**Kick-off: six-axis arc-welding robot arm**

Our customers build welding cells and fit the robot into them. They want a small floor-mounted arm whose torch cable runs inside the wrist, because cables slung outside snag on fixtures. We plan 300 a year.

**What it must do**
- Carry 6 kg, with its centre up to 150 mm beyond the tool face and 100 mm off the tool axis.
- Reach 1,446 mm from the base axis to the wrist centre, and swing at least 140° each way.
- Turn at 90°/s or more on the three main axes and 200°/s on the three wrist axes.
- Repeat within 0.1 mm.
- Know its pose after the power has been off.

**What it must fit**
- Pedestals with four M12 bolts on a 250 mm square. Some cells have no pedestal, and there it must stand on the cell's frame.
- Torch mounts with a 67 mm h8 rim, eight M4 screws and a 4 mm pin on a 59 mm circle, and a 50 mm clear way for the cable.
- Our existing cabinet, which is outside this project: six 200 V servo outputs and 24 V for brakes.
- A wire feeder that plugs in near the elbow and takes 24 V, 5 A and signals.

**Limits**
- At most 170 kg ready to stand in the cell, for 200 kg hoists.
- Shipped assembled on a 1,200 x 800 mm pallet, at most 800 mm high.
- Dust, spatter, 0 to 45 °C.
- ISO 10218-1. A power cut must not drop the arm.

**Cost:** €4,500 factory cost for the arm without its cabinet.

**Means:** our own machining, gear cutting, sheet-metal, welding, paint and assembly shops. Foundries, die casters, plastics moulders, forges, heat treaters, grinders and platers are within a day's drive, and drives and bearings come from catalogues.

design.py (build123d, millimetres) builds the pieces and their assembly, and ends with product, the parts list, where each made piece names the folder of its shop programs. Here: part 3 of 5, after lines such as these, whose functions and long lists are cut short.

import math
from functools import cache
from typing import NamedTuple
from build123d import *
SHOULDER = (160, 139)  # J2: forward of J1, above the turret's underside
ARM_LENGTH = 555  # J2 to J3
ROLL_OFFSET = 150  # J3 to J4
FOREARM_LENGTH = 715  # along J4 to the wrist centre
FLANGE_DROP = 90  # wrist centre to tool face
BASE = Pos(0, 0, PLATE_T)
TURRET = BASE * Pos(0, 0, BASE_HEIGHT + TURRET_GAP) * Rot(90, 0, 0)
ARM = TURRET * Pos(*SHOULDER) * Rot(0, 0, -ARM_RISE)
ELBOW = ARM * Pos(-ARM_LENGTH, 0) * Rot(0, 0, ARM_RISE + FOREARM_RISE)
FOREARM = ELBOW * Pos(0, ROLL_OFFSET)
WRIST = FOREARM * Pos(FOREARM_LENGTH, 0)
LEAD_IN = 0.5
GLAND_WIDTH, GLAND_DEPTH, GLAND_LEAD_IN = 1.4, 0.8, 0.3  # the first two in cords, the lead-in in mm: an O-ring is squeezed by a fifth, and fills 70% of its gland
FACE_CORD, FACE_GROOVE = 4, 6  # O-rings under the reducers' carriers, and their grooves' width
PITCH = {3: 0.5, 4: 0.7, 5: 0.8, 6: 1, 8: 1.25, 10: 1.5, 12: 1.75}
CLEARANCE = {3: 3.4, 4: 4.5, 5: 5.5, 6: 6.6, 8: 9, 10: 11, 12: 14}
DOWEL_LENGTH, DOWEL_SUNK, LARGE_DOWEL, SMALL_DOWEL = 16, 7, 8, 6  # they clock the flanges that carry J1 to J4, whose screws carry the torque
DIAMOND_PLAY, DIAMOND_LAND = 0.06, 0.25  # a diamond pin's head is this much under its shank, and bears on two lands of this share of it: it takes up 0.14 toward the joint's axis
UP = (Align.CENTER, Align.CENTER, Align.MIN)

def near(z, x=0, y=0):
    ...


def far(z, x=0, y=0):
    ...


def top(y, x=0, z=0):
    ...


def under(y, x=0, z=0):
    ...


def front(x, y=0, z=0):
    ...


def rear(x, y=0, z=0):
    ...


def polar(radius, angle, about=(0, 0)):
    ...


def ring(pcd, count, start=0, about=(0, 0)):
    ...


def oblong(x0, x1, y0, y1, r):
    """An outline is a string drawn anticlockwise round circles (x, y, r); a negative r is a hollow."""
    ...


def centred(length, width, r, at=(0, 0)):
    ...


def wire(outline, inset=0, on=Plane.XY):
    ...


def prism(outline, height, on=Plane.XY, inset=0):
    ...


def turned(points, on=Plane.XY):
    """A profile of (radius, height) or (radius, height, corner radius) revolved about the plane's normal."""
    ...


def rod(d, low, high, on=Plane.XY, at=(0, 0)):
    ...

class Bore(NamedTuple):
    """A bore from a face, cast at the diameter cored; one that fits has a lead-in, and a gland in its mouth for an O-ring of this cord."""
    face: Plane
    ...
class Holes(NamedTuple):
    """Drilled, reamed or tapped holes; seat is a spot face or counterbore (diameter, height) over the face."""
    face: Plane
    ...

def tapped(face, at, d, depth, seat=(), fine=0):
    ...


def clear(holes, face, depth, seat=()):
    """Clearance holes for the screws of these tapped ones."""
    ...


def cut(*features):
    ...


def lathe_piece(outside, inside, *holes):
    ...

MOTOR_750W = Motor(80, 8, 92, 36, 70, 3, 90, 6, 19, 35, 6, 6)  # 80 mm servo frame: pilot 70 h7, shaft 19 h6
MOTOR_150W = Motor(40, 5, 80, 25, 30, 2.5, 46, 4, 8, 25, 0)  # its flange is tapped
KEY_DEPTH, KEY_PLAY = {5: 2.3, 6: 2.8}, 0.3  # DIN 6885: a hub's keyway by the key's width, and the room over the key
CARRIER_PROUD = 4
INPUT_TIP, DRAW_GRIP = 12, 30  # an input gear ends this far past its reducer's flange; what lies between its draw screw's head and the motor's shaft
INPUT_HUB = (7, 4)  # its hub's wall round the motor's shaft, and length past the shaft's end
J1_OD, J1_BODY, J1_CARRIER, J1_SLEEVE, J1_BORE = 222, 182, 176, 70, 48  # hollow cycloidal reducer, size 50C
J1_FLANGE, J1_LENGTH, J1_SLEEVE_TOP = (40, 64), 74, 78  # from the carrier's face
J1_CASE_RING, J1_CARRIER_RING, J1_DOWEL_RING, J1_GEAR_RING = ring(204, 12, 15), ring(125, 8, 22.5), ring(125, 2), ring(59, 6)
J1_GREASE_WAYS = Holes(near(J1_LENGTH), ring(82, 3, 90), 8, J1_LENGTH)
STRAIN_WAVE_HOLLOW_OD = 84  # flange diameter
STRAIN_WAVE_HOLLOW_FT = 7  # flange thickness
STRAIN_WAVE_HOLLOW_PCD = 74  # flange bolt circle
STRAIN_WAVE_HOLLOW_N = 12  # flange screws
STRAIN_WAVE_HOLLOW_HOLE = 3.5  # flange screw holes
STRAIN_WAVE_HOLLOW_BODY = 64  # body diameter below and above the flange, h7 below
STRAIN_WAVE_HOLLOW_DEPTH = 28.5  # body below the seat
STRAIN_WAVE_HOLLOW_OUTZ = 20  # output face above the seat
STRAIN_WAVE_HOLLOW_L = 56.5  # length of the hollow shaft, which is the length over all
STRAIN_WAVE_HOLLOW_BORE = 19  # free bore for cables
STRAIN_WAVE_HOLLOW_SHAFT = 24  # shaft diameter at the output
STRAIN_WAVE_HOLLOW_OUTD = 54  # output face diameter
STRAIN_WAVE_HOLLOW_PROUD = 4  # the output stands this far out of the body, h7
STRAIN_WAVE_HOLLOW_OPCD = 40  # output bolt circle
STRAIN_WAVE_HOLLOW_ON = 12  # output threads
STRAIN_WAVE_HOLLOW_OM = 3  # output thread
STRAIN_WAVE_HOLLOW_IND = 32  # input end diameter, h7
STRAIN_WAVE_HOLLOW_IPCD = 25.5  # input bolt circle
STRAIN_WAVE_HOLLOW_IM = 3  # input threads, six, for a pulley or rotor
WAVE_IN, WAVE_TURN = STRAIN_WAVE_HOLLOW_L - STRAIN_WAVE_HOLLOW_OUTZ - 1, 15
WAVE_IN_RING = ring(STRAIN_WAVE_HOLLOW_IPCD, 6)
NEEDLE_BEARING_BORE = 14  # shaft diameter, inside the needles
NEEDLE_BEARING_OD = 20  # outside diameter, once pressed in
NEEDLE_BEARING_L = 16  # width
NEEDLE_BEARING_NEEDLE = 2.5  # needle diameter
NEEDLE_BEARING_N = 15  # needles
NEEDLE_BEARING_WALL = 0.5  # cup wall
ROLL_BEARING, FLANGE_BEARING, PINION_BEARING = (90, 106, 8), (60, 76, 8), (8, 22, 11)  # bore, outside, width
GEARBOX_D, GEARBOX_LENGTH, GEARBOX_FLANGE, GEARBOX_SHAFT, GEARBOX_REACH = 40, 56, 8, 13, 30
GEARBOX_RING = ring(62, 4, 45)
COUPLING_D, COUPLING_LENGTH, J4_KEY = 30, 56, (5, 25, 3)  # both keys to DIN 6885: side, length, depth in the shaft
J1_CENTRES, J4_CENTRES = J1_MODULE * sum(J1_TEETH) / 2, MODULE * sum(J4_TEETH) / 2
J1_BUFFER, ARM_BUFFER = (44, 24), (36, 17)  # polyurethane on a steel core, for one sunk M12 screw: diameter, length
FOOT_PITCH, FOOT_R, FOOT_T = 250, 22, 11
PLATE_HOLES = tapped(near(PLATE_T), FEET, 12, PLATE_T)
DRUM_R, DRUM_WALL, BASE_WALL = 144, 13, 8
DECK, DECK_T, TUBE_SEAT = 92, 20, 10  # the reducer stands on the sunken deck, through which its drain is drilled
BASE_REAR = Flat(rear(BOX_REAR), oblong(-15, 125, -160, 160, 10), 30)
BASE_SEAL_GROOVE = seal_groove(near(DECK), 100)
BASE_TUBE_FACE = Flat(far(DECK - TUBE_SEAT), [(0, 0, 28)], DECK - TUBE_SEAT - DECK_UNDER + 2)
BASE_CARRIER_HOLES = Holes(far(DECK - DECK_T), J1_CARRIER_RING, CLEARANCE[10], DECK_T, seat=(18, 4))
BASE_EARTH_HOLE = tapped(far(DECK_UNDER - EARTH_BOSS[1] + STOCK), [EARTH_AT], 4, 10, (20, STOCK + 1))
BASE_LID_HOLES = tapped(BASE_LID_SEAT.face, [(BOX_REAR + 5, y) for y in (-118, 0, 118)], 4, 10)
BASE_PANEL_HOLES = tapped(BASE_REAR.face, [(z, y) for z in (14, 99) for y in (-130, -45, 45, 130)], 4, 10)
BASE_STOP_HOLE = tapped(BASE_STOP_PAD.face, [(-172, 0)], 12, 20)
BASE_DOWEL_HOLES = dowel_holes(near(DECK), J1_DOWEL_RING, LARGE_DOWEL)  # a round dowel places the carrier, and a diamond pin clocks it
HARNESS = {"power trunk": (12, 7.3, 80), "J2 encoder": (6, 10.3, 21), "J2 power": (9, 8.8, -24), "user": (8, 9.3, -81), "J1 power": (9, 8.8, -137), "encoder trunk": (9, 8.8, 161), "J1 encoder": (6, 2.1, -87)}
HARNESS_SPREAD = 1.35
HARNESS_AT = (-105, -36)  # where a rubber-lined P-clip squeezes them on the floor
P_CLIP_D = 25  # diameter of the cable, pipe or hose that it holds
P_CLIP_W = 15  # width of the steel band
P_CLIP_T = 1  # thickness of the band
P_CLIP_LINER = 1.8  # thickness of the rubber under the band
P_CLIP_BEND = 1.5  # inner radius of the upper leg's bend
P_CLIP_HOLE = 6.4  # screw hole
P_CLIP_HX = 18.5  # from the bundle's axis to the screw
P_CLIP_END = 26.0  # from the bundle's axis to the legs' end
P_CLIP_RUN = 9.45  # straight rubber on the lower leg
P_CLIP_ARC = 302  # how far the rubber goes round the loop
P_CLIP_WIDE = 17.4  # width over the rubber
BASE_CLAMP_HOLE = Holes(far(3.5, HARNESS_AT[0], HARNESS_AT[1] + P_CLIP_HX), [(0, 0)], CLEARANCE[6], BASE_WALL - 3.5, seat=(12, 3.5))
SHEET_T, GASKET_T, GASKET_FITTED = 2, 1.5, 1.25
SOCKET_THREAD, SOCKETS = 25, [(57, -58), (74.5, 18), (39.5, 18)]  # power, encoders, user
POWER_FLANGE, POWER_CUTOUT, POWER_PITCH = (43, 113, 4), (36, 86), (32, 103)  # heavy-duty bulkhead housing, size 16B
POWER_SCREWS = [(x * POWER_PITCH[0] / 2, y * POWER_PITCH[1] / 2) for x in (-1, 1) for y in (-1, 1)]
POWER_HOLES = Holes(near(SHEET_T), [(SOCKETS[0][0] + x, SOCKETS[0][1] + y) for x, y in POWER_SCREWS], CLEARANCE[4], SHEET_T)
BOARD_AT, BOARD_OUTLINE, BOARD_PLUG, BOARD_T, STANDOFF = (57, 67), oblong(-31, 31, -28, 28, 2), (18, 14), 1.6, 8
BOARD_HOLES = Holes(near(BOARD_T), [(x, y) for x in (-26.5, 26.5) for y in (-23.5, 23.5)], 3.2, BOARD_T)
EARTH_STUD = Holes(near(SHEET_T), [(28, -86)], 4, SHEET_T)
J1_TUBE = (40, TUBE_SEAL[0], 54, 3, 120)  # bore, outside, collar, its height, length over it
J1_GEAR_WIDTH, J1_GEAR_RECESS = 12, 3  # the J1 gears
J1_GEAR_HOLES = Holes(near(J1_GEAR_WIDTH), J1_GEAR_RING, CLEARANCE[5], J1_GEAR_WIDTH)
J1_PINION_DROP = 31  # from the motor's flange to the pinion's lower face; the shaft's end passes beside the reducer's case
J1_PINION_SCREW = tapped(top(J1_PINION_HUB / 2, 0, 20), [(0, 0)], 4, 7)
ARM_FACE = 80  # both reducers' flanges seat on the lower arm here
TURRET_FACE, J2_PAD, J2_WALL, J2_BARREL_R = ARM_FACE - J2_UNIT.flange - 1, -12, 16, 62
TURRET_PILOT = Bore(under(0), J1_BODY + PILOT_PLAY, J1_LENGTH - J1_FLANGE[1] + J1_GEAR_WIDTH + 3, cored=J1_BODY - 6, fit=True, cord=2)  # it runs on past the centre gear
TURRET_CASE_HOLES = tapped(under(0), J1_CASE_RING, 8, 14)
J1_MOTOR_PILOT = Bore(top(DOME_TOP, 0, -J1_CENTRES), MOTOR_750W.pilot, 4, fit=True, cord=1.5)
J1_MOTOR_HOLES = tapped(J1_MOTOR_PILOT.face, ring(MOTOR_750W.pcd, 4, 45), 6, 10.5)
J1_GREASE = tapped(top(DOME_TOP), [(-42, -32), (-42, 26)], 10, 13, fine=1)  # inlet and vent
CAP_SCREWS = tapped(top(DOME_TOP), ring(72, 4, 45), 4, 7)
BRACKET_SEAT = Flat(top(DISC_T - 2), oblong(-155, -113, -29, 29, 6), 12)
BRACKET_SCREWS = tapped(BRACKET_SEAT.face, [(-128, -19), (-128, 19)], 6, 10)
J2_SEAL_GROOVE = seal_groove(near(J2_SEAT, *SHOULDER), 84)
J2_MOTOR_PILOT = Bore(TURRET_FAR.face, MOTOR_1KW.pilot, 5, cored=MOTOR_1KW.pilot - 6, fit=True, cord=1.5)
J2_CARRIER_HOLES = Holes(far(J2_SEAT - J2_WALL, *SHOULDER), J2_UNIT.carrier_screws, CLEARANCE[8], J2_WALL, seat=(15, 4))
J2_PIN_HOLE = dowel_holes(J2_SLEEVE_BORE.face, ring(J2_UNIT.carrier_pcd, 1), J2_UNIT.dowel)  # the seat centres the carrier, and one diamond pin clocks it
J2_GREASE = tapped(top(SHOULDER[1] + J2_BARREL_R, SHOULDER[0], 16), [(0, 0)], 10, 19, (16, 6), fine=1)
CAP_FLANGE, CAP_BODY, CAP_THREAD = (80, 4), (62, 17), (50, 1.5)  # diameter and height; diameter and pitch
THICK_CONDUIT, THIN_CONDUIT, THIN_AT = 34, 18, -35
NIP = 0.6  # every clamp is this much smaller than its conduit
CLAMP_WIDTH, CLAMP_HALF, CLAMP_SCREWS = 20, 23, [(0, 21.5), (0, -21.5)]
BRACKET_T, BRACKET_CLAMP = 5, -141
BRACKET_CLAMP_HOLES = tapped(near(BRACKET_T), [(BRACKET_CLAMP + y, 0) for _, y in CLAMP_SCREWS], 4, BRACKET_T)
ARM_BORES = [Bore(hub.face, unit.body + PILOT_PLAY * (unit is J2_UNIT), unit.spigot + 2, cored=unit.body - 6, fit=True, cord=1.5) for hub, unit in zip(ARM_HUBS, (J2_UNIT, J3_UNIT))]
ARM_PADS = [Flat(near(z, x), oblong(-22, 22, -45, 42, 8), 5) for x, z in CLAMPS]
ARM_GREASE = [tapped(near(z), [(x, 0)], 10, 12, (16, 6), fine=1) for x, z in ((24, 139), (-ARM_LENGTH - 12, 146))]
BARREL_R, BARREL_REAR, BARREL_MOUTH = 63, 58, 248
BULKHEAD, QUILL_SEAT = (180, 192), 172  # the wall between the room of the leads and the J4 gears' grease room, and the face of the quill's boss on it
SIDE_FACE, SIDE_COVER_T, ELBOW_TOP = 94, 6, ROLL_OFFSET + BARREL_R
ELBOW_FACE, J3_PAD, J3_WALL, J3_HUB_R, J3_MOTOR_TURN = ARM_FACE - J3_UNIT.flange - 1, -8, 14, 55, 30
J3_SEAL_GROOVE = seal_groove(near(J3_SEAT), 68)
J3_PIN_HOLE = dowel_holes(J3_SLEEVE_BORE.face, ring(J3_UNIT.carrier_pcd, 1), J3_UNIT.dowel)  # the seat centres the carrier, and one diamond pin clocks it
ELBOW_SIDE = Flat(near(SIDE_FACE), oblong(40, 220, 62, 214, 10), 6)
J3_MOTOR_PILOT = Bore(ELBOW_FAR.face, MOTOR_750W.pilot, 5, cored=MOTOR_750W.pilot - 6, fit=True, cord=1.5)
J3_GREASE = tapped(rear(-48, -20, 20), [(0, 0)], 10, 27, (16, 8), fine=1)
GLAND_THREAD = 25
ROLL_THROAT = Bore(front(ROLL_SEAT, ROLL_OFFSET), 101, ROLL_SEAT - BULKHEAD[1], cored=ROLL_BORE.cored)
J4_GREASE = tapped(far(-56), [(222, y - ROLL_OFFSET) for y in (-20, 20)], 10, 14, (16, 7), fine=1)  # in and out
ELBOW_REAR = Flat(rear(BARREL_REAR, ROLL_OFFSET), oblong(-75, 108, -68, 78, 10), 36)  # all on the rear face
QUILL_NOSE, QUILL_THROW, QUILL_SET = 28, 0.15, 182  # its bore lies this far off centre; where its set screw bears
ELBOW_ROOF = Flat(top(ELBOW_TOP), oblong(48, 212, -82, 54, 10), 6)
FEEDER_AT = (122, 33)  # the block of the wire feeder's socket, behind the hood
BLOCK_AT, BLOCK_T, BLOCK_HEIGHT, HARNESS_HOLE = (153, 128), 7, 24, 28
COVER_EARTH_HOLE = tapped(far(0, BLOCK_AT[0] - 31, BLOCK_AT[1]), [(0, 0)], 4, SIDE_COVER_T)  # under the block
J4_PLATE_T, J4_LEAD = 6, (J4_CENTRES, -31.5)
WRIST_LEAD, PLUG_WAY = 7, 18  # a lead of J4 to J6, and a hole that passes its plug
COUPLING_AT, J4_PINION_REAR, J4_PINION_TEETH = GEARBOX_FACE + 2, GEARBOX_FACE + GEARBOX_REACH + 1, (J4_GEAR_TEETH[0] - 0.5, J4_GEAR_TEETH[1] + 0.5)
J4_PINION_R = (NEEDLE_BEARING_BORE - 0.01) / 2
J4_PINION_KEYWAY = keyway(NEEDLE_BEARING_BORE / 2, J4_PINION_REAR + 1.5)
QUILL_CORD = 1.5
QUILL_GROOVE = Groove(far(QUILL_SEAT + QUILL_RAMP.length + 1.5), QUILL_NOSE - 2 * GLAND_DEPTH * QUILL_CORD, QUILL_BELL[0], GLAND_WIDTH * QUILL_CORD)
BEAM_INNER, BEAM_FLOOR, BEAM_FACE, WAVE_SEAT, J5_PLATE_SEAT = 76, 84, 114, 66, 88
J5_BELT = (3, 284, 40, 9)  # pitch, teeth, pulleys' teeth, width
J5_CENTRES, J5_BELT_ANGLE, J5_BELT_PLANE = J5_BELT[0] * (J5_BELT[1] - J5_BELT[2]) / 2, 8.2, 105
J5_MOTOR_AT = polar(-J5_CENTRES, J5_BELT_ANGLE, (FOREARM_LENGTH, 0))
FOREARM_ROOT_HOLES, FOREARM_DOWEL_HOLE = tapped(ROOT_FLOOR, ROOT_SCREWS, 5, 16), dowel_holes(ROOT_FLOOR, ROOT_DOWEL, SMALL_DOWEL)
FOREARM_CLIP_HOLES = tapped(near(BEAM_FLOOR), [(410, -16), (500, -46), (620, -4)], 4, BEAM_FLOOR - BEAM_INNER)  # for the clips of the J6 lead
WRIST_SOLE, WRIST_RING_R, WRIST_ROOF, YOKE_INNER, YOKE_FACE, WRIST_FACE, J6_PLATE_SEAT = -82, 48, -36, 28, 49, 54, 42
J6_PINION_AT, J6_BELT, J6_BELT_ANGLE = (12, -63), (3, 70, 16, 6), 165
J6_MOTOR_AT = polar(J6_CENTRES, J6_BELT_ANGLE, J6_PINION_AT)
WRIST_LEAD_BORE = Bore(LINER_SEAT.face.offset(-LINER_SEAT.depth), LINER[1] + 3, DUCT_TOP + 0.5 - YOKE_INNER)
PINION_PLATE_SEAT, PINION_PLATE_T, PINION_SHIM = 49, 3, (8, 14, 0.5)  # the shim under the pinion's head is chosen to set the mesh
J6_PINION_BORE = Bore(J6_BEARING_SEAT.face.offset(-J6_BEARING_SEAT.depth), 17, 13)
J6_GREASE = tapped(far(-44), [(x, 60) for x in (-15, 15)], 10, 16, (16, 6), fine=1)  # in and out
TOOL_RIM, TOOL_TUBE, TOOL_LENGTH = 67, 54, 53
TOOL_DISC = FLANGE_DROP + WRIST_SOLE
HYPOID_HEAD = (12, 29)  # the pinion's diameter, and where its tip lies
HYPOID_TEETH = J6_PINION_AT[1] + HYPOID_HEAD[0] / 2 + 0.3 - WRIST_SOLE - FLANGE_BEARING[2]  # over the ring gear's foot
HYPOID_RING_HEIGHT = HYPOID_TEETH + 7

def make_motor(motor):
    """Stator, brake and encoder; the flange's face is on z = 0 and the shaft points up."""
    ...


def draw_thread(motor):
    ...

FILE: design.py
def make_gear_motor():
    """A 150 W motor on a planetary gearbox; the gearbox's flange seats on z = 0."""
    with BuildPart() as case:
        add(Pos(0, 0, -GEARBOX_FLANGE) * Rot(0, 0, 180) * make_motor(MOTOR_150W))
        add(prism(centred(54, 54, 6), GEARBOX_FLANGE, far(0)))
        add(rod(GEARBOX_D, 0, GEARBOX_LENGTH))
        add(rod(GEARBOX_SHAFT + 0.4, 20, GEARBOX_LENGTH), mode=Mode.SUBTRACT)
        add(rod(30.6, 20, 40), mode=Mode.SUBTRACT)
        add(rod(MOTOR_150W.frame * 0.7, -GEARBOX_FLANGE - MOTOR_150W.body, -GEARBOX_FLANGE))
        cut(Holes(near(0), GEARBOX_RING, CLEARANCE[4], GEARBOX_FLANGE))
    return case.part


def make_gear_motor_shaft():
    end, (side, length, depth) = GEARBOX_LENGTH + GEARBOX_REACH, J4_KEY
    with BuildPart() as shaft:
        add(rod(30, 20.3, 39.7))
        add(rod(GEARBOX_SHAFT, 30, end))
        add(prism([(end - 1.5 - z, 0, side / 2) for z in (side / 2, length - side / 2)], GEARBOX_SHAFT / 2 + side - depth, front(0)))
    return shaft.part


def make_parallel_key():
    side, length, _ = J4_KEY
    with BuildPart() as key:
        with BuildSketch():
            SlotOverall(length, side)
        extrude(amount=side)
        chamfer(key.edges().filter_by(Plane.XY), 0.3)
    return key.part


COUPLING_THREADS = tapped(front(-0.5), [(share * COUPLING_LENGTH, -10.5) for share in (0.25, 0.75)], 4, 13)
COUPLING_HOLES = clear(COUPLING_THREADS, front(3.5), 4, (7.5, 12))


def make_coupling():
    """A slit sleeve with a keyway through it, between the gearbox's shaft and the pinion's."""
    with BuildPart() as coupling:
        add(make_sleeve(GEARBOX_SHAFT, COUPLING_D, COUPLING_LENGTH))
        add(rod(2 * J4_PINION_R, J4_PINION_REAR - 0.5 - COUPLING_AT, COUPLING_LENGTH), mode=Mode.SUBTRACT)
        Box(NEEDLE_BEARING_BORE / 2 + KEY_DEPTH[J4_KEY[0]], J4_KEY[0], COUPLING_LENGTH, align=(Align.MIN, Align.CENTER, Align.MIN), mode=Mode.SUBTRACT)
        Box(1, COUPLING_D, COUPLING_LENGTH, align=(Align.CENTER, Align.MIN, Align.MIN), mode=Mode.SUBTRACT)
        cut(COUPLING_THREADS, COUPLING_HOLES)
    return coupling.part


BUFFER_CORE, BUFFER_SUNK = 25, 12


def make_buffer(size):
    r, length, core = size[0] / 2, size[1], BUFFER_CORE / 2
    seat = length - BUFFER_SUNK
    return lathe_piece([(core, 0), (core, 0.5), (r, 0.5, 1), (r, length - 0.5, 1), (core, length - 0.5), (core, length)], [(6.25, 0), (6.25, seat), (9.5, seat), (9.5, length)])


def dowel_seats(face, at, dowel):
    return Holes(face, at, dowel + 0.02, DOWEL_LENGTH - DOWEL_SUNK + 1)


def make_j1_case():
    low, high = J1_FLANGE
    with BuildPart() as case:
        add(turned([(J1_CARRIER / 2 + 0.3, 7), (J1_BODY / 2, 7), (J1_BODY / 2, low), (J1_OD / 2, low), (J1_OD / 2, high), (J1_BODY / 2, high), (J1_BODY / 2, J1_LENGTH - 1), (J1_BODY / 2 - 1, J1_LENGTH),
                    (J1_SLEEVE / 2 + 0.3, J1_LENGTH), (J1_SLEEVE / 2 + 0.3, 30.3), (J1_CARRIER / 2 + 0.3, 30.3)]))
        cut(Holes(near(high), J1_CASE_RING, CLEARANCE[8], high - low), J1_GREASE_WAYS)
    return case.part


J1_CARRIER_THREADS, J1_SLEEVE_THREADS = tapped(far(0), J1_CARRIER_RING, 10, 19), tapped(near(J1_SLEEVE_TOP), J1_GEAR_RING, 5, 10)


def make_j1_carrier():
    with BuildPart() as carrier:
        add(turned([(J1_BORE / 2, 0), (J1_CARRIER / 2 - 1, 0), (J1_CARRIER / 2, 1), (J1_CARRIER / 2, 30), (J1_BORE / 2, 30)]))
        cut(J1_CARRIER_THREADS, dowel_seats(far(0), J1_DOWEL_RING, LARGE_DOWEL), J1_GREASE_WAYS)
    return carrier.part


def make_j1_sleeve():
    with BuildPart() as sleeve:
        add(rod(J1_SLEEVE, 30.3, J1_SLEEVE_TOP) - rod(J1_BORE, 0, J1_SLEEVE_TOP))
        cut(J1_SLEEVE_THREADS)
    return sleeve.part


def case_holes(unit):
    return Holes(far(5.5 - unit.flange), ring(unit.pcd, unit.screws, 180 / unit.screws), CLEARANCE[5], unit.flange, seat=(9, 6))


def carrier_threads(unit):
    return tapped(far(-unit.length), unit.carrier_screws, unit.carrier_screw, 2 * unit.carrier_screw + 2)


def make_case(unit):
    """A cycloidal reducer's case, open in the middle for the input gear and the grease; its flange seats on z = 0, and the carrier looks down."""
    r, low, bore = unit.body / 2, CARRIER_PROUD - unit.length, unit.sleeve / 2 + 0.3
    with BuildPart() as case:
        add(turned([(bore, unit.spigot), (r - 1, unit.spigot), (r, unit.spigot - 1), (r, 0), (unit.od / 2, 0), (unit.od / 2, -unit.flange), (r, -unit.flange), (r, low),
                    (unit.carrier / 2 + 0.3, low), (unit.carrier / 2 + 0.3, -5), (bore, -5)]))
        cut(case_holes(unit))
    return case.part


def make_carrier(unit):
    r = unit.carrier / 2
    with BuildPart() as carrier:
        add(turned([(unit.sleeve / 2 + 0.3, -unit.length), (r - LEAD_IN, -unit.length), (r, LEAD_IN - unit.length), (r, -5.3), (unit.sleeve / 2 + 0.3, -5.3)]))
        cut(carrier_threads(unit), dowel_seats(far(-unit.length), ring(unit.carrier_pcd, 2), unit.dowel))
    return carrier.part


def make_input_gear(unit, motor, pad):
    """The reducer's input gear, bored and keyed for the motor whose flange lies at pad; a screw sunk in its tip draws it on to the shaft's end."""
    r, low, end = unit.sleeve / 2, pad - ARM_FACE + 6, pad - ARM_FACE + motor.reach
    head_room = (SOCKET_HEADS[motor.draw][0] + 1.5, INPUT_TIP - end - DRAW_GRIP)
    with BuildPart() as gear:
        add(turned([(0, low), (r, low), (r, INPUT_TIP - 1.5), (r - 1.5, INPUT_TIP), (0, INPUT_TIP)]))
        add(rod(motor.shaft + 2 * INPUT_HUB[0], low, end + INPUT_HUB[1]))
        cut(Bore(far(low), motor.shaft, end - low, fit=True), clear(draw_thread(motor), near(end + DRAW_GRIP), DRAW_GRIP, head_room))
        with Locations((0, 0, low)):
            Box(motor.shaft / 2 + KEY_DEPTH[motor.key], motor.key, end - low, align=(Align.MIN, Align.CENTER, Align.MIN), mode=Mode.SUBTRACT)
    return gear.part


WAVE_OUT_THREADS = tapped(near(STRAIN_WAVE_HOLLOW_OUTZ), ring(STRAIN_WAVE_HOLLOW_OPCD, STRAIN_WAVE_HOLLOW_ON), 3, 4.5)
WAVE_IN_THREADS = tapped(far(-WAVE_IN), WAVE_IN_RING, 3, 6)


def make_strain_wave_hollow_housing():
    up = (Align.CENTER, Align.CENTER, Align.MIN)
    with BuildPart() as case:
        with Locations((0, 0, -STRAIN_WAVE_HOLLOW_DEPTH)):
            Cylinder(STRAIN_WAVE_HOLLOW_BODY / 2, STRAIN_WAVE_HOLLOW_DEPTH + STRAIN_WAVE_HOLLOW_OUTZ - STRAIN_WAVE_HOLLOW_PROUD, align=up)
        chamfer(case.edges().filter_by(GeomType.CIRCLE), 0.8)
        Cylinder(STRAIN_WAVE_HOLLOW_OD / 2, STRAIN_WAVE_HOLLOW_FT, align=up)
        with Locations((0, 0, STRAIN_WAVE_HOLLOW_FT)):
            with PolarLocations(STRAIN_WAVE_HOLLOW_PCD / 2, STRAIN_WAVE_HOLLOW_N):
                Hole(STRAIN_WAVE_HOLLOW_HOLE / 2, STRAIN_WAVE_HOLLOW_FT)
        with BuildSketch(Plane.XY.offset(0.2 * STRAIN_WAVE_HOLLOW_DEPTH - STRAIN_WAVE_HOLLOW_DEPTH)):  # joint of the input cover
            Circle(STRAIN_WAVE_HOLLOW_BODY / 2 + 1)
            Circle(STRAIN_WAVE_HOLLOW_BODY / 2 - 0.4, mode=Mode.SUBTRACT)
        extrude(amount=0.5, mode=Mode.SUBTRACT)
        with Locations((0, 0, -STRAIN_WAVE_HOLLOW_DEPTH)):
            with PolarLocations(0.43 * STRAIN_WAVE_HOLLOW_BODY, 6, start_angle=30):  # sunk screws of the cover
                Cylinder(0.035 * STRAIN_WAVE_HOLLOW_BODY, 4, mode=Mode.SUBTRACT)
        with Locations((0, 0, 2)):  # the output turns in here, on its rollers
            Cylinder(STRAIN_WAVE_HOLLOW_OUTD / 2 + 0.45, STRAIN_WAVE_HOLLOW_OUTZ, align=up, mode=Mode.SUBTRACT)
        Hole(STRAIN_WAVE_HOLLOW_SHAFT / 2 + 0.45)
    return case.part


def make_strain_wave_hollow_output():
    with BuildPart() as disc:
        with Locations((0, 0, 2.3)):
            Cylinder(STRAIN_WAVE_HOLLOW_OUTD / 2, STRAIN_WAVE_HOLLOW_OUTZ - 2.3, align=(Align.CENTER, Align.CENTER, Align.MIN))
        chamfer(disc.edges().filter_by(GeomType.CIRCLE), 0.5)
        with Locations((0, 0, STRAIN_WAVE_HOLLOW_OUTZ)):
            with PolarLocations(STRAIN_WAVE_HOLLOW_OPCD / 2, STRAIN_WAVE_HOLLOW_ON):
                Hole(STRAIN_WAVE_HOLLOW_OM / 2, 1.5 * STRAIN_WAVE_HOLLOW_OM)
            Cylinder(STRAIN_WAVE_HOLLOW_SHAFT / 2 + 2.5, 2, mode=Mode.SUBTRACT)  # seat of the shaft's seal
        Hole(STRAIN_WAVE_HOLLOW_SHAFT / 2 + 0.45)
    return disc.part

def make_strain_wave_hollow_input_shaft():
    low, up = STRAIN_WAVE_HOLLOW_OUTZ + 1 - STRAIN_WAVE_HOLLOW_L, (Align.CENTER, Align.CENTER, Align.MIN)
    with BuildPart() as shaft:
        with Locations((0, 0, low)):
            Cylinder(STRAIN_WAVE_HOLLOW_SHAFT / 2, STRAIN_WAVE_HOLLOW_L, align=up)
            Cylinder(STRAIN_WAVE_HOLLOW_IND / 2, -STRAIN_WAVE_HOLLOW_DEPTH - 0.4 - low, align=up)
        with Locations((0, 0, low)):
            with PolarLocations(STRAIN_WAVE_HOLLOW_IPCD / 2, 6):
                Cylinder(STRAIN_WAVE_HOLLOW_IM / 2, WAVE_IN_THREADS.depth, align=up, mode=Mode.SUBTRACT)
        Hole(STRAIN_WAVE_HOLLOW_BORE / 2)
        chamfer(shaft.faces().sort_by(Axis.Z)[-1].edges(), 0.5)
    return shaft.part


def make_needle_bearing_cup():
    with BuildPart() as cup:
        Cylinder(NEEDLE_BEARING_OD / 2, NEEDLE_BEARING_L)
        fillet(cup.edges().filter_by(GeomType.CIRCLE), 0.8 * NEEDLE_BEARING_WALL)  # drawn and rolled over
        Cylinder(NEEDLE_BEARING_OD / 2 - NEEDLE_BEARING_WALL, NEEDLE_BEARING_L - 2 * NEEDLE_BEARING_WALL, mode=Mode.SUBTRACT)
        Cylinder(NEEDLE_BEARING_BORE / 2 + 0.2 * NEEDLE_BEARING_NEEDLE, NEEDLE_BEARING_L, mode=Mode.SUBTRACT)  # the lips keep the cage in
    return Pos(0, 0, NEEDLE_BEARING_L / 2) * cup.part


def make_needle_bearing_needles():
    middle, room = (NEEDLE_BEARING_BORE + NEEDLE_BEARING_NEEDLE) / 2, NEEDLE_BEARING_L - 2 * NEEDLE_BEARING_WALL
    with BuildPart() as needles:
        Cylinder(middle + 0.25 * NEEDLE_BEARING_NEEDLE, room - 0.2)  # the cage
        Cylinder(middle - 0.2 * NEEDLE_BEARING_NEEDLE, room, mode=Mode.SUBTRACT)
        with PolarLocations(middle, NEEDLE_BEARING_N):
            Cylinder(NEEDLE_BEARING_NEEDLE / 2 - 0.01, room - 0.4 * NEEDLE_BEARING_NEEDLE - 0.6)
    return Pos(0, 0, NEEDLE_BEARING_L / 2) * needles.part


def make_bearing_ring(size, outer, track):
    """One ring of a bearing whose rollers, drawn as a ridge on the inner ring, run on the radius track."""
    bore, outside, width = size
    edge, side, ridge = (outside / 2, track + 0.2, width / 5) if outer else (bore / 2, track - 0.2, width / 5)
    lead = -0.4 if outer else 0.4
    with BuildPart() as bearing:
        add(turned([(edge + lead, 0), (side, 0), (side, width / 2 - ridge), (side + ridge + 0.3 * (not outer), width / 2), (side, width / 2 + ridge), (side, width), (edge + lead, width), (edge, width - 0.4), (edge, 0.4)]))
    return bearing.part


def make_sleeve(bore, outside, width):
    with BuildPart() as sleeve:
        Cylinder(outside / 2, width, align=UP)
        Hole(bore / 2)
    return sleeve.part


def make_shaft_seal(size):
    """Its open side, toward the grease, lies on z = 0."""
    lip, outside, width = size[0] / 2 - 0.02, size[1] / 2, size[2]
    section = [(0.93, 0), (1, 0.1), (1, 1), (0.21, 1), (0.19, 0.72), (0, 0.28), (0.21, 0.05), (0.35, 0.12), (0.28, 0.72), (0.72, 0.72), (0.74, 0)]
    with BuildPart() as seal:
        add(turned([(lip + out * (outside - lip), up * width) for out, up in section]))
    return seal.part


def make_o_ring(bore, cord):
    with BuildPart() as seal:
        Torus((bore + cord) / 2, cord / 2)
    return seal.part


def make_circlip(bore, outside, thickness):
    with BuildPart() as clip:
        add(make_sleeve(bore, outside, thickness))
        Box(outside, 5, 5, align=(Align.MIN, Align.CENTER, Align.CENTER), mode=Mode.SUBTRACT)
    return clip.part


J6_PULLEY_HUB, J5_PULLEY_HUB, J6_BELT_PLANE = (13, 7.5), (18, 8), 60
PINION_NUT_AT, PINION_END = J6_BELT_PLANE + (J6_BELT[3] + 1) / 2, 67.5  # the nut clamps pulley, inner ring and shim against the pinion's head
PINION_THREAD = {"male": True, "d": 6, "pitch": PITCH[6], "from": [0, 0, PINION_END], "to": [0, 0, PINION_NUT_AT - 0.5]}


def make_hypoid_ring():
    """It stands on the bearing's inner ring; its teeth, which look down at the pinion, are not drawn."""
    with BuildPart() as gear:
        add(turned([(TOOL_TUBE / 2, 0), (33, 0), (33, 4), (29, 4), (29, HYPOID_TEETH), (35.5, HYPOID_TEETH), (35.5, HYPOID_RING_HEIGHT), (TOOL_TUBE / 2, HYPOID_RING_HEIGHT)]))
    return gear.part


def make_hypoid_pinion():
    shoulder = PINION_PLATE_SEAT - PINION_BEARING[2] - PINION_SHIM[2]
    with BuildPart() as pinion:
        add(turned([(0, HYPOID_HEAD[1]), (HYPOID_HEAD[0] / 2 - 1.5, HYPOID_HEAD[1]), (HYPOID_HEAD[0] / 2, HYPOID_HEAD[1] + 3), (HYPOID_HEAD[0] / 2, shoulder), (0, shoulder)]))
        add(rod(PINION_BEARING[0], shoulder, PINION_THREAD["to"][2]))
        add(rod(PINION_THREAD["d"], shoulder, PINION_END))
        add(prism(oblong(PINION_BEARING[0] / 2 - 0.5, 9, -6, 6, 1), 20, near(PINION_PLATE_SEAT + 2)), mode=Mode.SUBTRACT)
    return pinion.part


def belt_form(belt):
    """Pitch radius, the land's depth under the pitch line, and the teeth's height."""
    pitch, _, teeth, _ = belt
    return pitch * teeth / (2 * math.pi), 0.127 * pitch, 0.38 * pitch


def pulley_width(belt, flanged=True):
    return belt[3] + (2.5 if flanged else 1)


def set_screw_thread(hub):
    return tapped(front(hub[0] / 2, 0, -hub[1] * 0.32), [(0, 0)], 4 if hub[0] > 15 else 3, hub[0] / 2 - 3)


def make_pulley(belt, bore, hub, *features, flanged=True):
    """It stands on z = 0, with its hub below. Only a motor's pulley has flanges: the belt is slid on to the other from the side."""
    (radius, land, height), teeth, width = belt_form(belt), belt[2], pulley_width(belt, flanged)
    shape = [(-0.4, radius - land), (-0.28, radius - land - height - 0.1), (0.28, radius - land - height - 0.1), (0.4, radius - land)]
    with BuildPart() as pulley:
        extrude(Face(Wire.make_polygon([(*polar(r, 360 * (k + 0.5 + part) / teeth), 0) for k in range(teeth) for part, r in shape])), width, dir=(0, 0, 1))
        if flanged:
            add([rod(2 * radius + 3.6, z, z + 1) for z in (0, width - 1)])
        if hub:
            add(rod(hub[0], -hub[1], 0))
        Hole(bore / 2)
        cut(*features)
    return pulley.part


def make_belt(belt):
    """A toothed belt round two like pulleys, one at the origin and one along +x."""
    (radius, land, height), (pitch, count, teeth, width) = belt_form(belt), belt
    run, wrap = pitch * (count - teeth) / 2, math.pi * radius

    def spot(s, depth):
        second, s = divmod(s, run + wrap)
        x, y = (s, radius - depth) if s < run else polar(radius - depth, 90 - math.degrees((s - run) / radius), (run, 0))
        return (run - x, -y, -width / 2) if second else (x, y, -width / 2)

    shape = [(-0.36, land), (-0.2, land + height), (0.2, land + height), (0.36, land)]
    back = wire([(0, 0, radius + 0.27 * pitch), (run, 0, radius + 0.27 * pitch)], 0, near(-width / 2))
    with BuildPart() as loop:
        extrude(Face(back, [Wire.make_polygon([spot((k + 0.5 + part) * pitch, depth) for k in range(count) for part, depth in shape])]), width, dir=(0, 0, 1))
    return loop.part


def hexagon(across_flats, low, high):
    return Solid.extrude(Face(Wire.make_polygon([(*p, low) for p in ring(across_flats / math.cos(math.pi / 6), 6)])), (0, 0, high - low))


SOCKET_HEADS = {3: (5.5, 2.5), 4: (7, 3), 5: (8.5, 4), 6: (10, 5), 8: (13, 6), 10: (16, 8), 12: (18, 10)}  # head, key


@cache
def make_screw(standard, d, length):
    head, key = SOCKET_HEADS[d]
    shank = [(0, -length), (0.39 * d, -length), (d / 2, 0.11 * d - length), (d / 2, 0)]
    with BuildPart() as screw:
        if standard == "ISO4762":
            add(turned(shank + [(head / 2, 0), (head / 2, 0.9 * d), (0.45 * head, d), (0, d)]))
            add(hexagon(key, 0.45 * d, d), mode=Mode.SUBTRACT)
        elif standard == "ISO7380":
            add(turned(shank + [(0.95 * d, 0), (0.95 * d, 0.1 * d), (0.75 * d, 0.38 * d), (0.4 * d, 0.55 * d), (0, 0.55 * d)]))
            add(hexagon(0.65 * d, 0.15 * d, d), mode=Mode.SUBTRACT)
        elif standard == "ISO4017":
            add(turned(shank + [(0, 0)]))
            add(hexagon(1.5 * d, 0, 0.625 * d))
        else:
            add(turned(shank + [(0, 0)]))
            add(hexagon(d / 2, -0.4 * length, 0), mode=Mode.SUBTRACT)
    return screw.part


def make_grease_plug():
    with BuildPart() as plug:
        add(turned([(0, -8), (4.4, -8), (5, -7.4), (5, 0), (7, 0), (7, 2.5), (6.5, 3), (0, 3)]))
        add(hexagon(5, -2, 3), mode=Mode.SUBTRACT)
    return plug.part


SCREW_PLUG_TAPER_D = 10  # thread's major diameter, midway along
SCREW_PLUG_TAPER_PITCH = 1  # thread pitch
SCREW_PLUG_TAPER_L = 8  # length
SCREW_PLUG_TAPER_S = 5  # hexagon socket across flats
SCREW_PLUG_TAPER_SOCKET = 4  # socket depth


def make_screw_plug_taper_plug():
    with BuildPart() as plug:
        with Locations((0, 0, -SCREW_PLUG_TAPER_L / 2)):  # the thread tapers 1:16
            Cone(SCREW_PLUG_TAPER_D / 2 - SCREW_PLUG_TAPER_L / 64, SCREW_PLUG_TAPER_D / 2 + SCREW_PLUG_TAPER_L / 64, SCREW_PLUG_TAPER_L)
        chamfer(plug.edges().group_by(Axis.Z)[0] + plug.edges().group_by(Axis.Z)[-1], 0.6 * SCREW_PLUG_TAPER_PITCH)
        with BuildSketch():
            RegularPolygon(SCREW_PLUG_TAPER_S / 2, 6, major_radius=False)
        extrude(amount=-SCREW_PLUG_TAPER_SOCKET, mode=Mode.SUBTRACT)
    return plug.part


def make_stud():
    with BuildPart() as stud:
        add(turned([(0, 0), (2, 0), (2, 9.5), (1.55, 10), (0, 10)]))
    return stud.part


def make_lock_nut():
    with BuildPart() as nut:
        add(hexagon(7, 0, 3.2) & turned([(0, 0), (3.5, 0), (4.1, 0.45), (4.1, 2.75), (3.5, 3.2), (0, 3.2)]))
        add(turned([(0, 3), (3.3, 3), (3.3, 4.5), (2.8, 5), (0, 5)]))
        Hole(2)
    return nut.part


SPRING_WASHER = (4.1, 7.6, 0.9)  # bore, outside, thickness when pressed flat


def make_spring_washer():
    with BuildPart() as washer:
        add(make_sleeve(*SPRING_WASHER))
        with Locations(Location((SPRING_WASHER[1] / 2, 0, SPRING_WASHER[2] / 2), (30, 0, 0))):  # the slanting split
            Box(SPRING_WASHER[1] / 2, 0.3, 4 * SPRING_WASHER[2], mode=Mode.SUBTRACT)
    return washer.part


def make_thin_nut():
    with BuildPart() as nut:
        add(hexagon(10, 0, 3.2) & turned([(0, 0), (5, 0), (5.8, 0.45), (5.8, 2.75), (5, 3.2), (0, 3.2)]))
        Hole(3)
    return nut.part


def make_cable_tie():
    """Drawn closed round the thin conduit, with its tail cut off."""
    with BuildPart() as tie:
        add(Pos(0, 0, -1.25) * make_sleeve(THIN_CONDUIT - NIP, THIN_CONDUIT + 2 - NIP, 2.5))
        add(prism(oblong(THIN_CONDUIT / 2 + 0.2, THIN_CONDUIT / 2 + 3.8, -2.5, 2.5, 1), 4.7, near(-2.35)))
    return tie.part


RING_TERMINAL_BARE_HOLE = 4.3  # hole in the palm
RING_TERMINAL_BARE_B = 8  # palm width
RING_TERMINAL_BARE_T = 1.6  # palm thickness
RING_TERMINAL_BARE_L = 18  # length overall
RING_TERMINAL_BARE_TUBE = 4.2  # tube diameter
RING_TERMINAL_BARE_INNER = 2.6  # tube bore
RING_TERMINAL_BARE_BARREL = 7  # tube length for the crimp


def make_ring_terminal_bare_lug():
    end = RING_TERMINAL_BARE_L - RING_TERMINAL_BARE_B / 2
    with BuildPart() as lug:
        with BuildSketch():
            Circle(RING_TERMINAL_BARE_B / 2)
            with Locations((RING_TERMINAL_BARE_B / 4, 0)):
                Rectangle(RING_TERMINAL_BARE_B / 2 + 0.2, RING_TERMINAL_BARE_B)
            Circle(RING_TERMINAL_BARE_HOLE / 2, mode=Mode.SUBTRACT)
        extrude(amount=RING_TERMINAL_BARE_T)
        with BuildSketch(Plane.YZ.offset(RING_TERMINAL_BARE_B / 2)):  # the flat palm opens into the tube
            with Locations((0, RING_TERMINAL_BARE_T / 2)):
                RectangleRounded(RING_TERMINAL_BARE_B, RING_TERMINAL_BARE_T, 0.2 * RING_TERMINAL_BARE_T)
        with BuildSketch(Plane.YZ.offset(end - RING_TERMINAL_BARE_BARREL)):
            with Locations((0, RING_TERMINAL_BARE_TUBE / 2)):
                RectangleRounded(RING_TERMINAL_BARE_TUBE, RING_TERMINAL_BARE_TUBE, RING_TERMINAL_BARE_TUBE / 2 - 0.02)  # as good as round
        loft()
        with BuildSketch(Plane.YZ.offset(end - RING_TERMINAL_BARE_BARREL)):
            with Locations((0, RING_TERMINAL_BARE_TUBE / 2)):
                Circle(RING_TERMINAL_BARE_TUBE / 2)
        extrude(amount=RING_TERMINAL_BARE_BARREL)
        with BuildSketch(Plane.YZ.offset(end)):
            with Locations((0, RING_TERMINAL_BARE_TUBE / 2)):
                Circle(RING_TERMINAL_BARE_INNER / 2)
        extrude(amount=-RING_TERMINAL_BARE_BARREL, mode=Mode.SUBTRACT)
        with Locations((end - RING_TERMINAL_BARE_BARREL + 1.3, 0, RING_TERMINAL_BARE_TUBE)):
            Cylinder(0.8, RING_TERMINAL_BARE_TUBE, mode=Mode.SUBTRACT)  # to see that the wire is home
    return lug.part


CLIP_T, CLIP_BEND, CLIP_HOLE, CLIP_REACH = 1.2, 1, 4.4, 8  # a nylon P-clip's band, the inner radius of its upper leg's bend, its screw hole, and from its cable to that


def make_p_clip(d, width):
    """It lies on z = 0, with its loop along y and its legs toward +x."""
    r, bend = (d + CLIP_T) / 2, CLIP_BEND + CLIP_T / 2  # to the middle of the band
    centre, upper, screw = r + CLIP_T / 2, 1.5 * CLIP_T + 0.2, d / 2 + CLIP_REACH
    fall, end = math.degrees(math.asin((centre - upper - bend) / (r + bend))), screw + 5
    knee = (r + bend) * math.cos(math.radians(fall))
    with BuildPart() as band:
        with BuildLine(Plane.XZ) as path:
            Line((end, CLIP_T / 2), (0, CLIP_T / 2))
            CenterArc((0, centre), r, -90, -270 - fall)
            CenterArc((knee, upper + bend), bend, 180 - fall, 90 + fall)
            Line((knee, upper), (end, upper))
        with BuildSketch(Plane(origin=(end, 0, CLIP_T / 2), x_dir=(0, 1, 0), z_dir=(-1, 0, 0))):
            Rectangle(width, CLIP_T)
        sweep(path=path.line)
        with Locations((screw, 0)):
            Cylinder(CLIP_HOLE / 2, 10, mode=Mode.SUBTRACT)
        fillet(band.edges().filter_by(Axis.Z).group_by(Axis.X)[-1], 4)  # the legs' rounded ends
    return band.part


def make_p_clip_band():
    r, b = P_CLIP_D / 2 + P_CLIP_LINER + P_CLIP_T / 2, P_CLIP_BEND + P_CLIP_T / 2  # to the middle of the band: the loop, the upper leg's bend
    zl, zu = r + P_CLIP_T / 2, 1.5 * P_CLIP_T + 0.2
    fall = math.asin((zl - zu - b) / (r + b))
    xb = (r + b) * math.cos(fall)
    deg = math.degrees(fall)
    with BuildPart() as band:
        with BuildLine(Plane.XZ) as path:
            Line((P_CLIP_END, P_CLIP_T / 2), (0, P_CLIP_T / 2))
            CenterArc((0, zl), r, -90, -270 - deg)
            CenterArc((xb, zu + b), b, 180 - deg, 90 + deg)
            Line((xb, zu), (P_CLIP_END, zu))
        with BuildSketch(Plane(origin=(P_CLIP_END, 0, P_CLIP_T / 2), x_dir=(0, 1, 0), z_dir=(-1, 0, 0))):
            Rectangle(P_CLIP_W, P_CLIP_T)
        sweep(path=path.line)
        with Locations((P_CLIP_HX, 0)):
            Cylinder(P_CLIP_HOLE / 2, 10, mode=Mode.SUBTRACT)
        fillet(band.edges().filter_by(Axis.Z).group_by(Axis.X)[-1], 0.4 * P_CLIP_W)  # the legs' rounded ends
    return band.part


def make_p_clip_liner():
    r = P_CLIP_D / 2 + P_CLIP_LINER  # the band's inside
    zl = r + P_CLIP_T
    with BuildPart() as liner:
        with BuildSketch(Plane.YZ) as channel:  # a channel that grips the band's edges
            with Locations((0, (P_CLIP_T + P_CLIP_LINER - 0.8) / 2)):
                Rectangle(P_CLIP_WIDE, P_CLIP_T + P_CLIP_LINER + 0.8)
            with Locations((0, P_CLIP_T / 2)):
                Rectangle(P_CLIP_W + 0.1, P_CLIP_T + 0.1, mode=Mode.SUBTRACT)
            with Locations((0, -0.5)):
                Rectangle(P_CLIP_W - 4, 1.2, mode=Mode.SUBTRACT)
        extrude(amount=P_CLIP_RUN)
        revolve(channel.sketch, axis=Axis((0, 0, zl), (0, 1, 0)), revolution_arc=P_CLIP_ARC)
        split(bisect_by=Plane.XY)  # the screw presses the lips flat on the face below
    return liner.part


SOCKET_TAIL = 24  # behind a socket's flange


def make_socket(thread):
    r = thread / 2
    with BuildPart() as socket:
        add(turned([(0, -SOCKET_TAIL), (0.8 * r, -SOCKET_TAIL), (0.8 * r, -14), (r, -14), (r, 0), (1.3 * r, 0), (1.3 * r, 3), (0.96 * r, 3), (0.96 * r, 20), (0.84 * r, 20), (0.84 * r, 6), (0, 6)]))
        add([rod(0.12 * r, 6, 15, at=p) for p in ring(r, 8)])
        add(rod(0.2 * r, 6, 19, at=(0, 0.83 * r)))  # key
    return socket.part


def make_power_socket():
    """A bulkhead housing with its insert, and the pegs that the plug's levers lock on."""
    (width, length, flange), (across, along) = POWER_FLANGE, [side - 2 for side in POWER_CUTOUT]
    with BuildPart() as socket:
        add(prism(centred(width, length, 4), flange))
        add(prism(centred(width, along + 9, 4), 28))
        add(prism(centred(across, along, 2), SOCKET_TAIL, far(0)))
        add(prism(centred(across + 3, along + 3, 2), 20, near(10)), mode=Mode.SUBTRACT)
        add([rod(2.5, 10, 22, at=(7 * (column - 1.5), 7 * (row - 4.5))) for column in range(4) for row in range(10)])
        add(rod(4, 10, 26, at=(across / 2 + 1, along / 2 - 6)))  # key
        add([rod(5, -1, 5, face(side * width / 2, y, 19)) for face, side in ((front, 1), (rear, -1)) for y in (-22, 22)])
        cut(Holes(near(flange), POWER_SCREWS, CLEARANCE[4], flange))
    return socket.part


def make_socket_nut():
    with BuildPart() as nut:
        add(hexagon(30, -5, 0))
        Hole(SOCKET_THREAD / 2)
    return nut.part


def make_dowel(d, length=DOWEL_LENGTH):
    with BuildPart() as dowel:
        Cylinder(d / 2, length, align=UP)
        chamfer(dowel.edges().filter_by(GeomType.CIRCLE), 0.3)
    return dowel.part


def make_diamond_pin(d):
    """Its round shank stands on z = 0. The head's lands look along y, and are set square to the line to the joint's axis."""
    head = d - DIAMOND_PLAY
    with BuildPart() as pin:
        with BuildSketch():
            RegularPolygon(head / 2 * (DIAMOND_LAND + math.sqrt(1 - DIAMOND_LAND**2)), 4)
            Rectangle(head * (1 - DIAMOND_LAND), 2 * head, mode=Mode.INTERSECT)
        extrude(amount=DOWEL_LENGTH)
        add(turned([(0, 0), (head / 2, 0), (head / 2, DOWEL_LENGTH - 2), (head / 2 - 1, DOWEL_LENGTH), (0, DOWEL_LENGTH)]), mode=Mode.INTERSECT)
        add(rod(d, 0, DOWEL_SUNK))
        chamfer(pin.edges().group_by(Axis.Z)[0], 0.3)
    return pin.part


def make_gland():
    r = GLAND_THREAD / 2
    with BuildPart() as gland:
        add(turned([(0, -8), (r, -8), (r, 0), (15, 0), (15, 7), (r, 7), (r, 12), (14, 12), (14, 24, 5), (0, 24)]))
        add([hexagon(27, 7, 11), hexagon(29, 12, 19)])
        Hole(9)
    return gland.part


HARNESS_GLAND, GLAND_SEAL = (55, 39, 10), (42, 21, 37)  # across flats, height, the thread's length; the seal's diameter, and its ends over the seat


def make_harness_gland():
    (flats, height, thread), (seal, low, high), r = HARNESS_GLAND, GLAND_SEAL, CAP_THREAD[0] / 2
    with BuildPart() as gland:
        add(turned([(0, -thread), (r, -thread), (r, 0), (r - 0.7, 0), (r - 0.7, 16), (flats / 2 - 0.5, 16), (flats / 2 - 0.5, height, 5), (0, height)]))
        add([hexagon(flats, 0, 9.4), hexagon(flats, 16, 30)])
        add([rod(seal - 3, -thread, height), rod(seal, low, high)], mode=Mode.SUBTRACT)
    return gland.part


def make_gland_seal():
    """As the dome nut squeezes it on the seven leads; each hole is slit to take a lead with its plug on."""
    d, low, high = GLAND_SEAL
    with BuildPart() as seal:
        add(rod(d, low, high))
        add([rod(lead - NIP, low, high, at=polar(HARNESS_SPREAD * radius, angle)) for lead, radius, angle in HARNESS.values()], mode=Mode.SUBTRACT)
    return seal.part


def make_bush(outside, bore, length):
    """A nylon bush that keeps leads off the edge of a hole, in which two barbs bite; its collar lies on z = 0."""
    root, tip = outside / 2 - 0.25, outside / 2 + 0.05
    barbs = [p for low, high in ((-length, -0.55 * length), (-0.5 * length, -0.05 * length)) for p in ((root, low), (tip, low + 0.8), (tip, high), (root, high))]
    with BuildPart() as bush:
        add(turned([(bore / 2, -length), *barbs, (root, 0), (outside / 2 + 0.8, 0), (outside / 2 + 0.8, 1.5), (bore / 2, 1.5, 0.6)]))
    return bush.part


def make_standoff():
    with BuildPart() as standoff:
        add(rod(4.2, 0, STANDOFF))
        Hole(1.5)
    return standoff.part


# ---------------------------------------------------------------- where each piece sits
def on(frame, face):
    return frame * face.location


def each(frame, holes, lift=0):
    return [on(frame, holes.face) * Pos(x, y, lift) for x, y in holes.at]


FLIP = Rot(180, 0, 0)
PANEL = on(BASE, BASE_REAR.face) * Pos(0, 0, GASKET_FITTED)
EARTH = each(PANEL, EARTH_STUD)[0] * FLIP
BOARD = PANEL * Pos(*BOARD_AT, SHEET_T - STANDOFF) * FLIP
J1_UNIT_AT = BASE * Pos(0, 0, DECK)
J1_INPUT_AT = J1_UNIT_AT * Rot(0, 0, -90)  # a gap of the centre gear faces the pinion
J1_GEAR_AT = J1_INPUT_AT * Pos(0, 0, J1_SLEEVE_TOP - J1_GEAR_RECESS)
J1_MOTOR = on(TURRET, J1_MOTOR_PILOT.face) * FLIP * Rot(0, 0, 90)
J1_PINION = J1_MOTOR * Pos(0, 0, J1_PINION_DROP) * FLIP
J2_UNIT_AT, J3_UNIT_AT = [ARM * Pos(x, 0, ARM_FACE) for x in (0, -ARM_LENGTH)]
J2_CARRIER_AT, J3_CARRIER_AT = TURRET * Pos(*SHOULDER, ARM_FACE), ELBOW * Pos(0, 0, ARM_FACE)
J2_MOTOR, J3_MOTOR = TURRET * Pos(*SHOULDER, J2_PAD) * Rot(0, 0, 180), ELBOW * Pos(0, 0, J3_PAD) * Rot(0, 0, J3_MOTOR_TURN)
BRACKET = on(TURRET, BRACKET_SEAT.face)
CLAMP_SEATS = [BRACKET * Pos(BRACKET_CLAMP, 0, BRACKET_T) * Rot(0, 0, -90), *[on(ARM, pad.face) for pad in ARM_PADS]]
SIDE_COVER = on(ELBOW, ELBOW_SIDE.face)
EARTH_LUGS = [seat * Rot(0, 0, -90) for seat in (EARTH * Pos(0, 0, SHEET_T), on(SIDE_COVER, COVER_EARTH_HOLE.face))] + [each(BASE, BASE_EARTH_HOLE)[0] * Rot(0, 0, 180)]
LUG_WIRE = (RING_TERMINAL_BARE_L - RING_TERMINAL_BARE_B / 2, 0, RING_TERMINAL_BARE_TUBE / 2)
ROLL = on(ELBOW, ROLL_THROAT.face)
ROLL_AXIS = ELBOW * Plane((0, ROLL_OFFSET, 0), (0, -1, 0), (1, 0, 0)).location
ROLL_RETAINER = ROLL * Pos(0, 0, ROLL_BEARING[2])
J4_PLATE = on(ELBOW, ELBOW_REAR.face)
J4_MOTOR = on(ELBOW, front(BARREL_REAR - J4_PLATE_T, ROLL_OFFSET, J4_CENTRES)) * Rot(0, 0, 180)
J4_PINION = ELBOW * Plane((0, ROLL_OFFSET, J4_CENTRES), (0, 1, 0), (1, 0, 0)).location
QUILL, COUPLING = J4_PINION * Pos(QUILL_THROW, 0), J4_PINION * Pos(0, 0, COUPLING_AT)
J4_PINION_KEY = on(J4_PINION, J4_PINION_KEYWAY.face) * Pos((J4_PINION_KEYWAY.start[0] + J4_PINION_KEYWAY.end[0]) / 2, 0, -J4_PINION_KEYWAY.depth)
FEEDER_BLOCK = on(ELBOW, ELBOW_ROOF.face) * Pos(*FEEDER_AT)
WAVE = WRIST * Pos(0, 0, WAVE_SEAT)
WAVE_UNIT = WAVE * Rot(0, 0, WAVE_TURN) * FLIP
NEEDLES = J4_PINION * Pos(0, 0, BULKHEAD[1] - LEAD_IN - NEEDLE_BEARING_L)
BLOCK_HALVES = [SIDE_COVER * Pos(*BLOCK_AT, SIDE_COVER_T) * Rot(0, 0, turn) for turn in (0, 180)]
J1_TUBE_AT = BASE * Pos(0, 0, BASE_TUBE_FACE.face.origin.Z)
J1_BUSHES = [J1_TUBE_AT * Pos(0, 0, J1_TUBE[4]), J1_TUBE_AT * Pos(0, 0, -J1_TUBE[3]) * FLIP]
J5_MOTOR, J6_MOTOR = FOREARM * Pos(*J5_MOTOR_AT, J5_PLATE_SEAT) * Rot(0, 0, 90), WRIST * Pos(*J6_MOTOR_AT, J6_PLATE_SEAT)
J5_PULLEYS = [FOREARM * Pos(*at, J5_BELT_PLANE - pulley_width(J5_BELT, flanged) / 2) * Rot(0, 0, J5_BELT_ANGLE) for at, flanged in ((J5_MOTOR_AT, True), ((FOREARM_LENGTH, 0), False))]
J6_PULLEYS = [WRIST * Pos(*at, J6_BELT_PLANE - pulley_width(J6_BELT, flanged) / 2) * Rot(0, 0, J6_BELT_ANGLE + 180) for at, flanged in ((J6_MOTOR_AT, True), (J6_PINION_AT, False))]
J5_PULLEY_SEAT = Bore(far(0), STRAIN_WAVE_HOLLOW_IND, WAVE_SEAT + WAVE_IN - J5_BELT_PLANE + pulley_width(J5_BELT, False) / 2)
J5_PULLEY_HOLES = Holes(near(pulley_width(J5_BELT, False) - 3), WAVE_IN_RING, CLEARANCE[3], pulley_width(J5_BELT, False), seat=(6, 3))
LINER_AT = on(WRIST, WRIST_LEAD_BORE.face)
TOOL = on(WRIST, top(-FLANGE_DROP))
FLANGE_RINGS = TOOL * Pos(0, 0, TOOL_DISC)
PINION_RINGS = on(WRIST, J6_PINION_BORE.face)
RETAINER = on(WRIST, under(WRIST_SOLE))
LEAD_CLIPS = [place * Rot(0, 0, turn) * Pos(-WRIST_LEAD / 2 - CLIP_REACH, 0) for place, turn in zip(each(FOREARM, FOREARM_CLIP_HOLES), (98, -82, 98))]
HARNESS_CLAMP = BASE * Pos(*HARNESS_AT, BASE_WALL) * Rot(0, 0, 90)
HARNESS_SCREW = HARNESS_CLAMP * Pos(P_CLIP_HX, 0, 2 * P_CLIP_T + 0.2)  # on the clip's legs; its screw is set with thread locker
HARNESS_CAP = on(TURRET, CAP_SCREWS.face)
HARNESS_GRIP = HARNESS_CAP * Pos(0, 0, CAP_BODY[1])
CLIP_LEGS, FOOT_WASHER_T, CLIP_WASHER_T, M6_WASHER_T = 2 * CLIP_T + 0.2, 2.5, 0.8, 1.6
GREASE_PORTS = [place for frame, port in ((TURRET, J1_GREASE), (TURRET, J2_GREASE), (ARM, ARM_GREASE[0]), (ARM, ARM_GREASE[1]), (ELBOW, J3_GREASE), (ELBOW, J4_GREASE), (WRIST, J6_GREASE)) for place in each(frame, port)]
J1_DOWEL, J1_PIN, J2_PIN, J3_PIN, J4_DOWEL = [place for frame, holes in ((BASE, BASE_DOWEL_HOLES), (TURRET, J2_PIN_HOLE), (ELBOW, J3_PIN_HOLE), (FOREARM, FOREARM_DOWEL_HOLE)) for place in each(frame, holes, -DOWEL_SUNK)]


def o_ring(body, frame, seat):
    """Bore, cord, the body that carries it and its place, in a bore's gland or in a groove."""
    bore, cord = (round(seat.d), seat.cord) if isinstance(seat, Bore) else (seat.outer - 2 * FACE_CORD, FACE_CORD)
    return bore, cord, body, on(frame, seat.face) * Pos(0, 0, -GLAND_DEPTH * cord / 2)

# With the shaft seals they close the grease rooms.
O_RINGS = {
    "J1 carrier O-ring": o_ring("base", BASE, BASE_SEAL_GROOVE),
    "J1 case O-ring": o_ring("turret", TURRET, TURRET_PILOT),
    "J1 motor O-ring": o_ring("turret", TURRET, J1_MOTOR_PILOT),
    "J2 carrier O-ring": o_ring("turret", TURRET, J2_SEAL_GROOVE),
    "J2 motor O-ring": o_ring("turret", TURRET, J2_MOTOR_PILOT),
    "J2 case O-ring": o_ring("lower arm", ARM, ARM_BORES[0]),
    "J3 case O-ring": o_ring("lower arm", ARM, ARM_BORES[1]),
    "J3 carrier O-ring": o_ring("elbow", ELBOW, J3_SEAL_GROOVE),
    "J3 motor O-ring": o_ring("elbow", ELBOW, J3_MOTOR_PILOT),
    "Quill O-ring": (25, QUILL_CORD, "elbow", on(QUILL, QUILL_GROOVE.face) * Pos(0, 0, -QUILL_GROOVE.depth / 2)),
}

# Name: standard, thread, length, the body that carries it, and where its head bears.
# Cap screws of the drives and stops are class 12.9; all screws but those of the covers and the earth are set with thread locker.
SCREWS = {
    "Foot bolt": ("ISO4017", 12, 25, "base", each(Pos(), PLATE_HOLES, FOOT_T + FOOT_WASHER_T)[:3]),
    "Foot screw": ("ISO4762", 12, 25, "base", each(Pos(), PLATE_HOLES, FOOT_T + FOOT_WASHER_T)[3:]),
    "Lid screw": ("ISO4762", 4, 8, "base", each(BASE, BASE_LID_HOLES, SHEET_T)),
    "Panel screw": ("ISO4762", 4, 10, "base", each(BASE, BASE_PANEL_HOLES, GASKET_FITTED + SHEET_T)),
    "Earth screw": ("ISO4762", 4, 10, "base", each(BASE, BASE_EARTH_HOLE, RING_TERMINAL_BARE_T + SPRING_WASHER[2])),
    "Harness screw": ("ISO7380", 6, 16, "base", each(BASE, BASE_CLAMP_HOLE)),
    "Board screw": ("ISO7380", 3, 6, "base", each(BOARD, BOARD_HOLES)),
    "Power socket screw": ("ISO4762", 4, 12, "base", each(PANEL, POWER_HOLES, POWER_FLANGE[2])),
    "J1 stop screw": ("ISO4762", 12, 30, "base", each(BASE, BASE_STOP_HOLE, J1_BUFFER[1] - BUFFER_SUNK)),
    "J1 carrier screw": ("ISO4762", 10, 35, "base", each(BASE, BASE_CARRIER_HOLES)),
    "J1 case screw": ("ISO4762", 8, 35, "turret", each(TURRET, TURRET_CASE_HOLES, J1_FLANGE[1] - J1_FLANGE[0])),
    "J1 gear screw": ("ISO4762", 5, 16, "J1 input", each(J1_GEAR_AT, J1_GEAR_HOLES)),
    "J1 pinion screw": ("ISO4026", 4, 6, "J1 rotor", each(J1_PINION, J1_PINION_SCREW)),
    "J1 motor screw": ("ISO4762", 6, 16, "turret", each(TURRET, J1_MOTOR_HOLES, MOTOR_750W.flange)),
    "Cap screw": ("ISO4762", 4, 10, "turret", each(TURRET, CAP_SCREWS, CAP_FLANGE[1])),
    "Bracket screw": ("ISO4762", 6, 12, "turret", each(TURRET, BRACKET_SCREWS, BRACKET_T)),
    "Turret clamp screw": ("ISO4762", 4, 50, "turret", each(BRACKET, BRACKET_CLAMP_HOLES, 2 * CLAMP_HALF)),
    "J2 carrier screw": ("ISO4762", 8, 30, "turret", each(TURRET, J2_CARRIER_HOLES)),
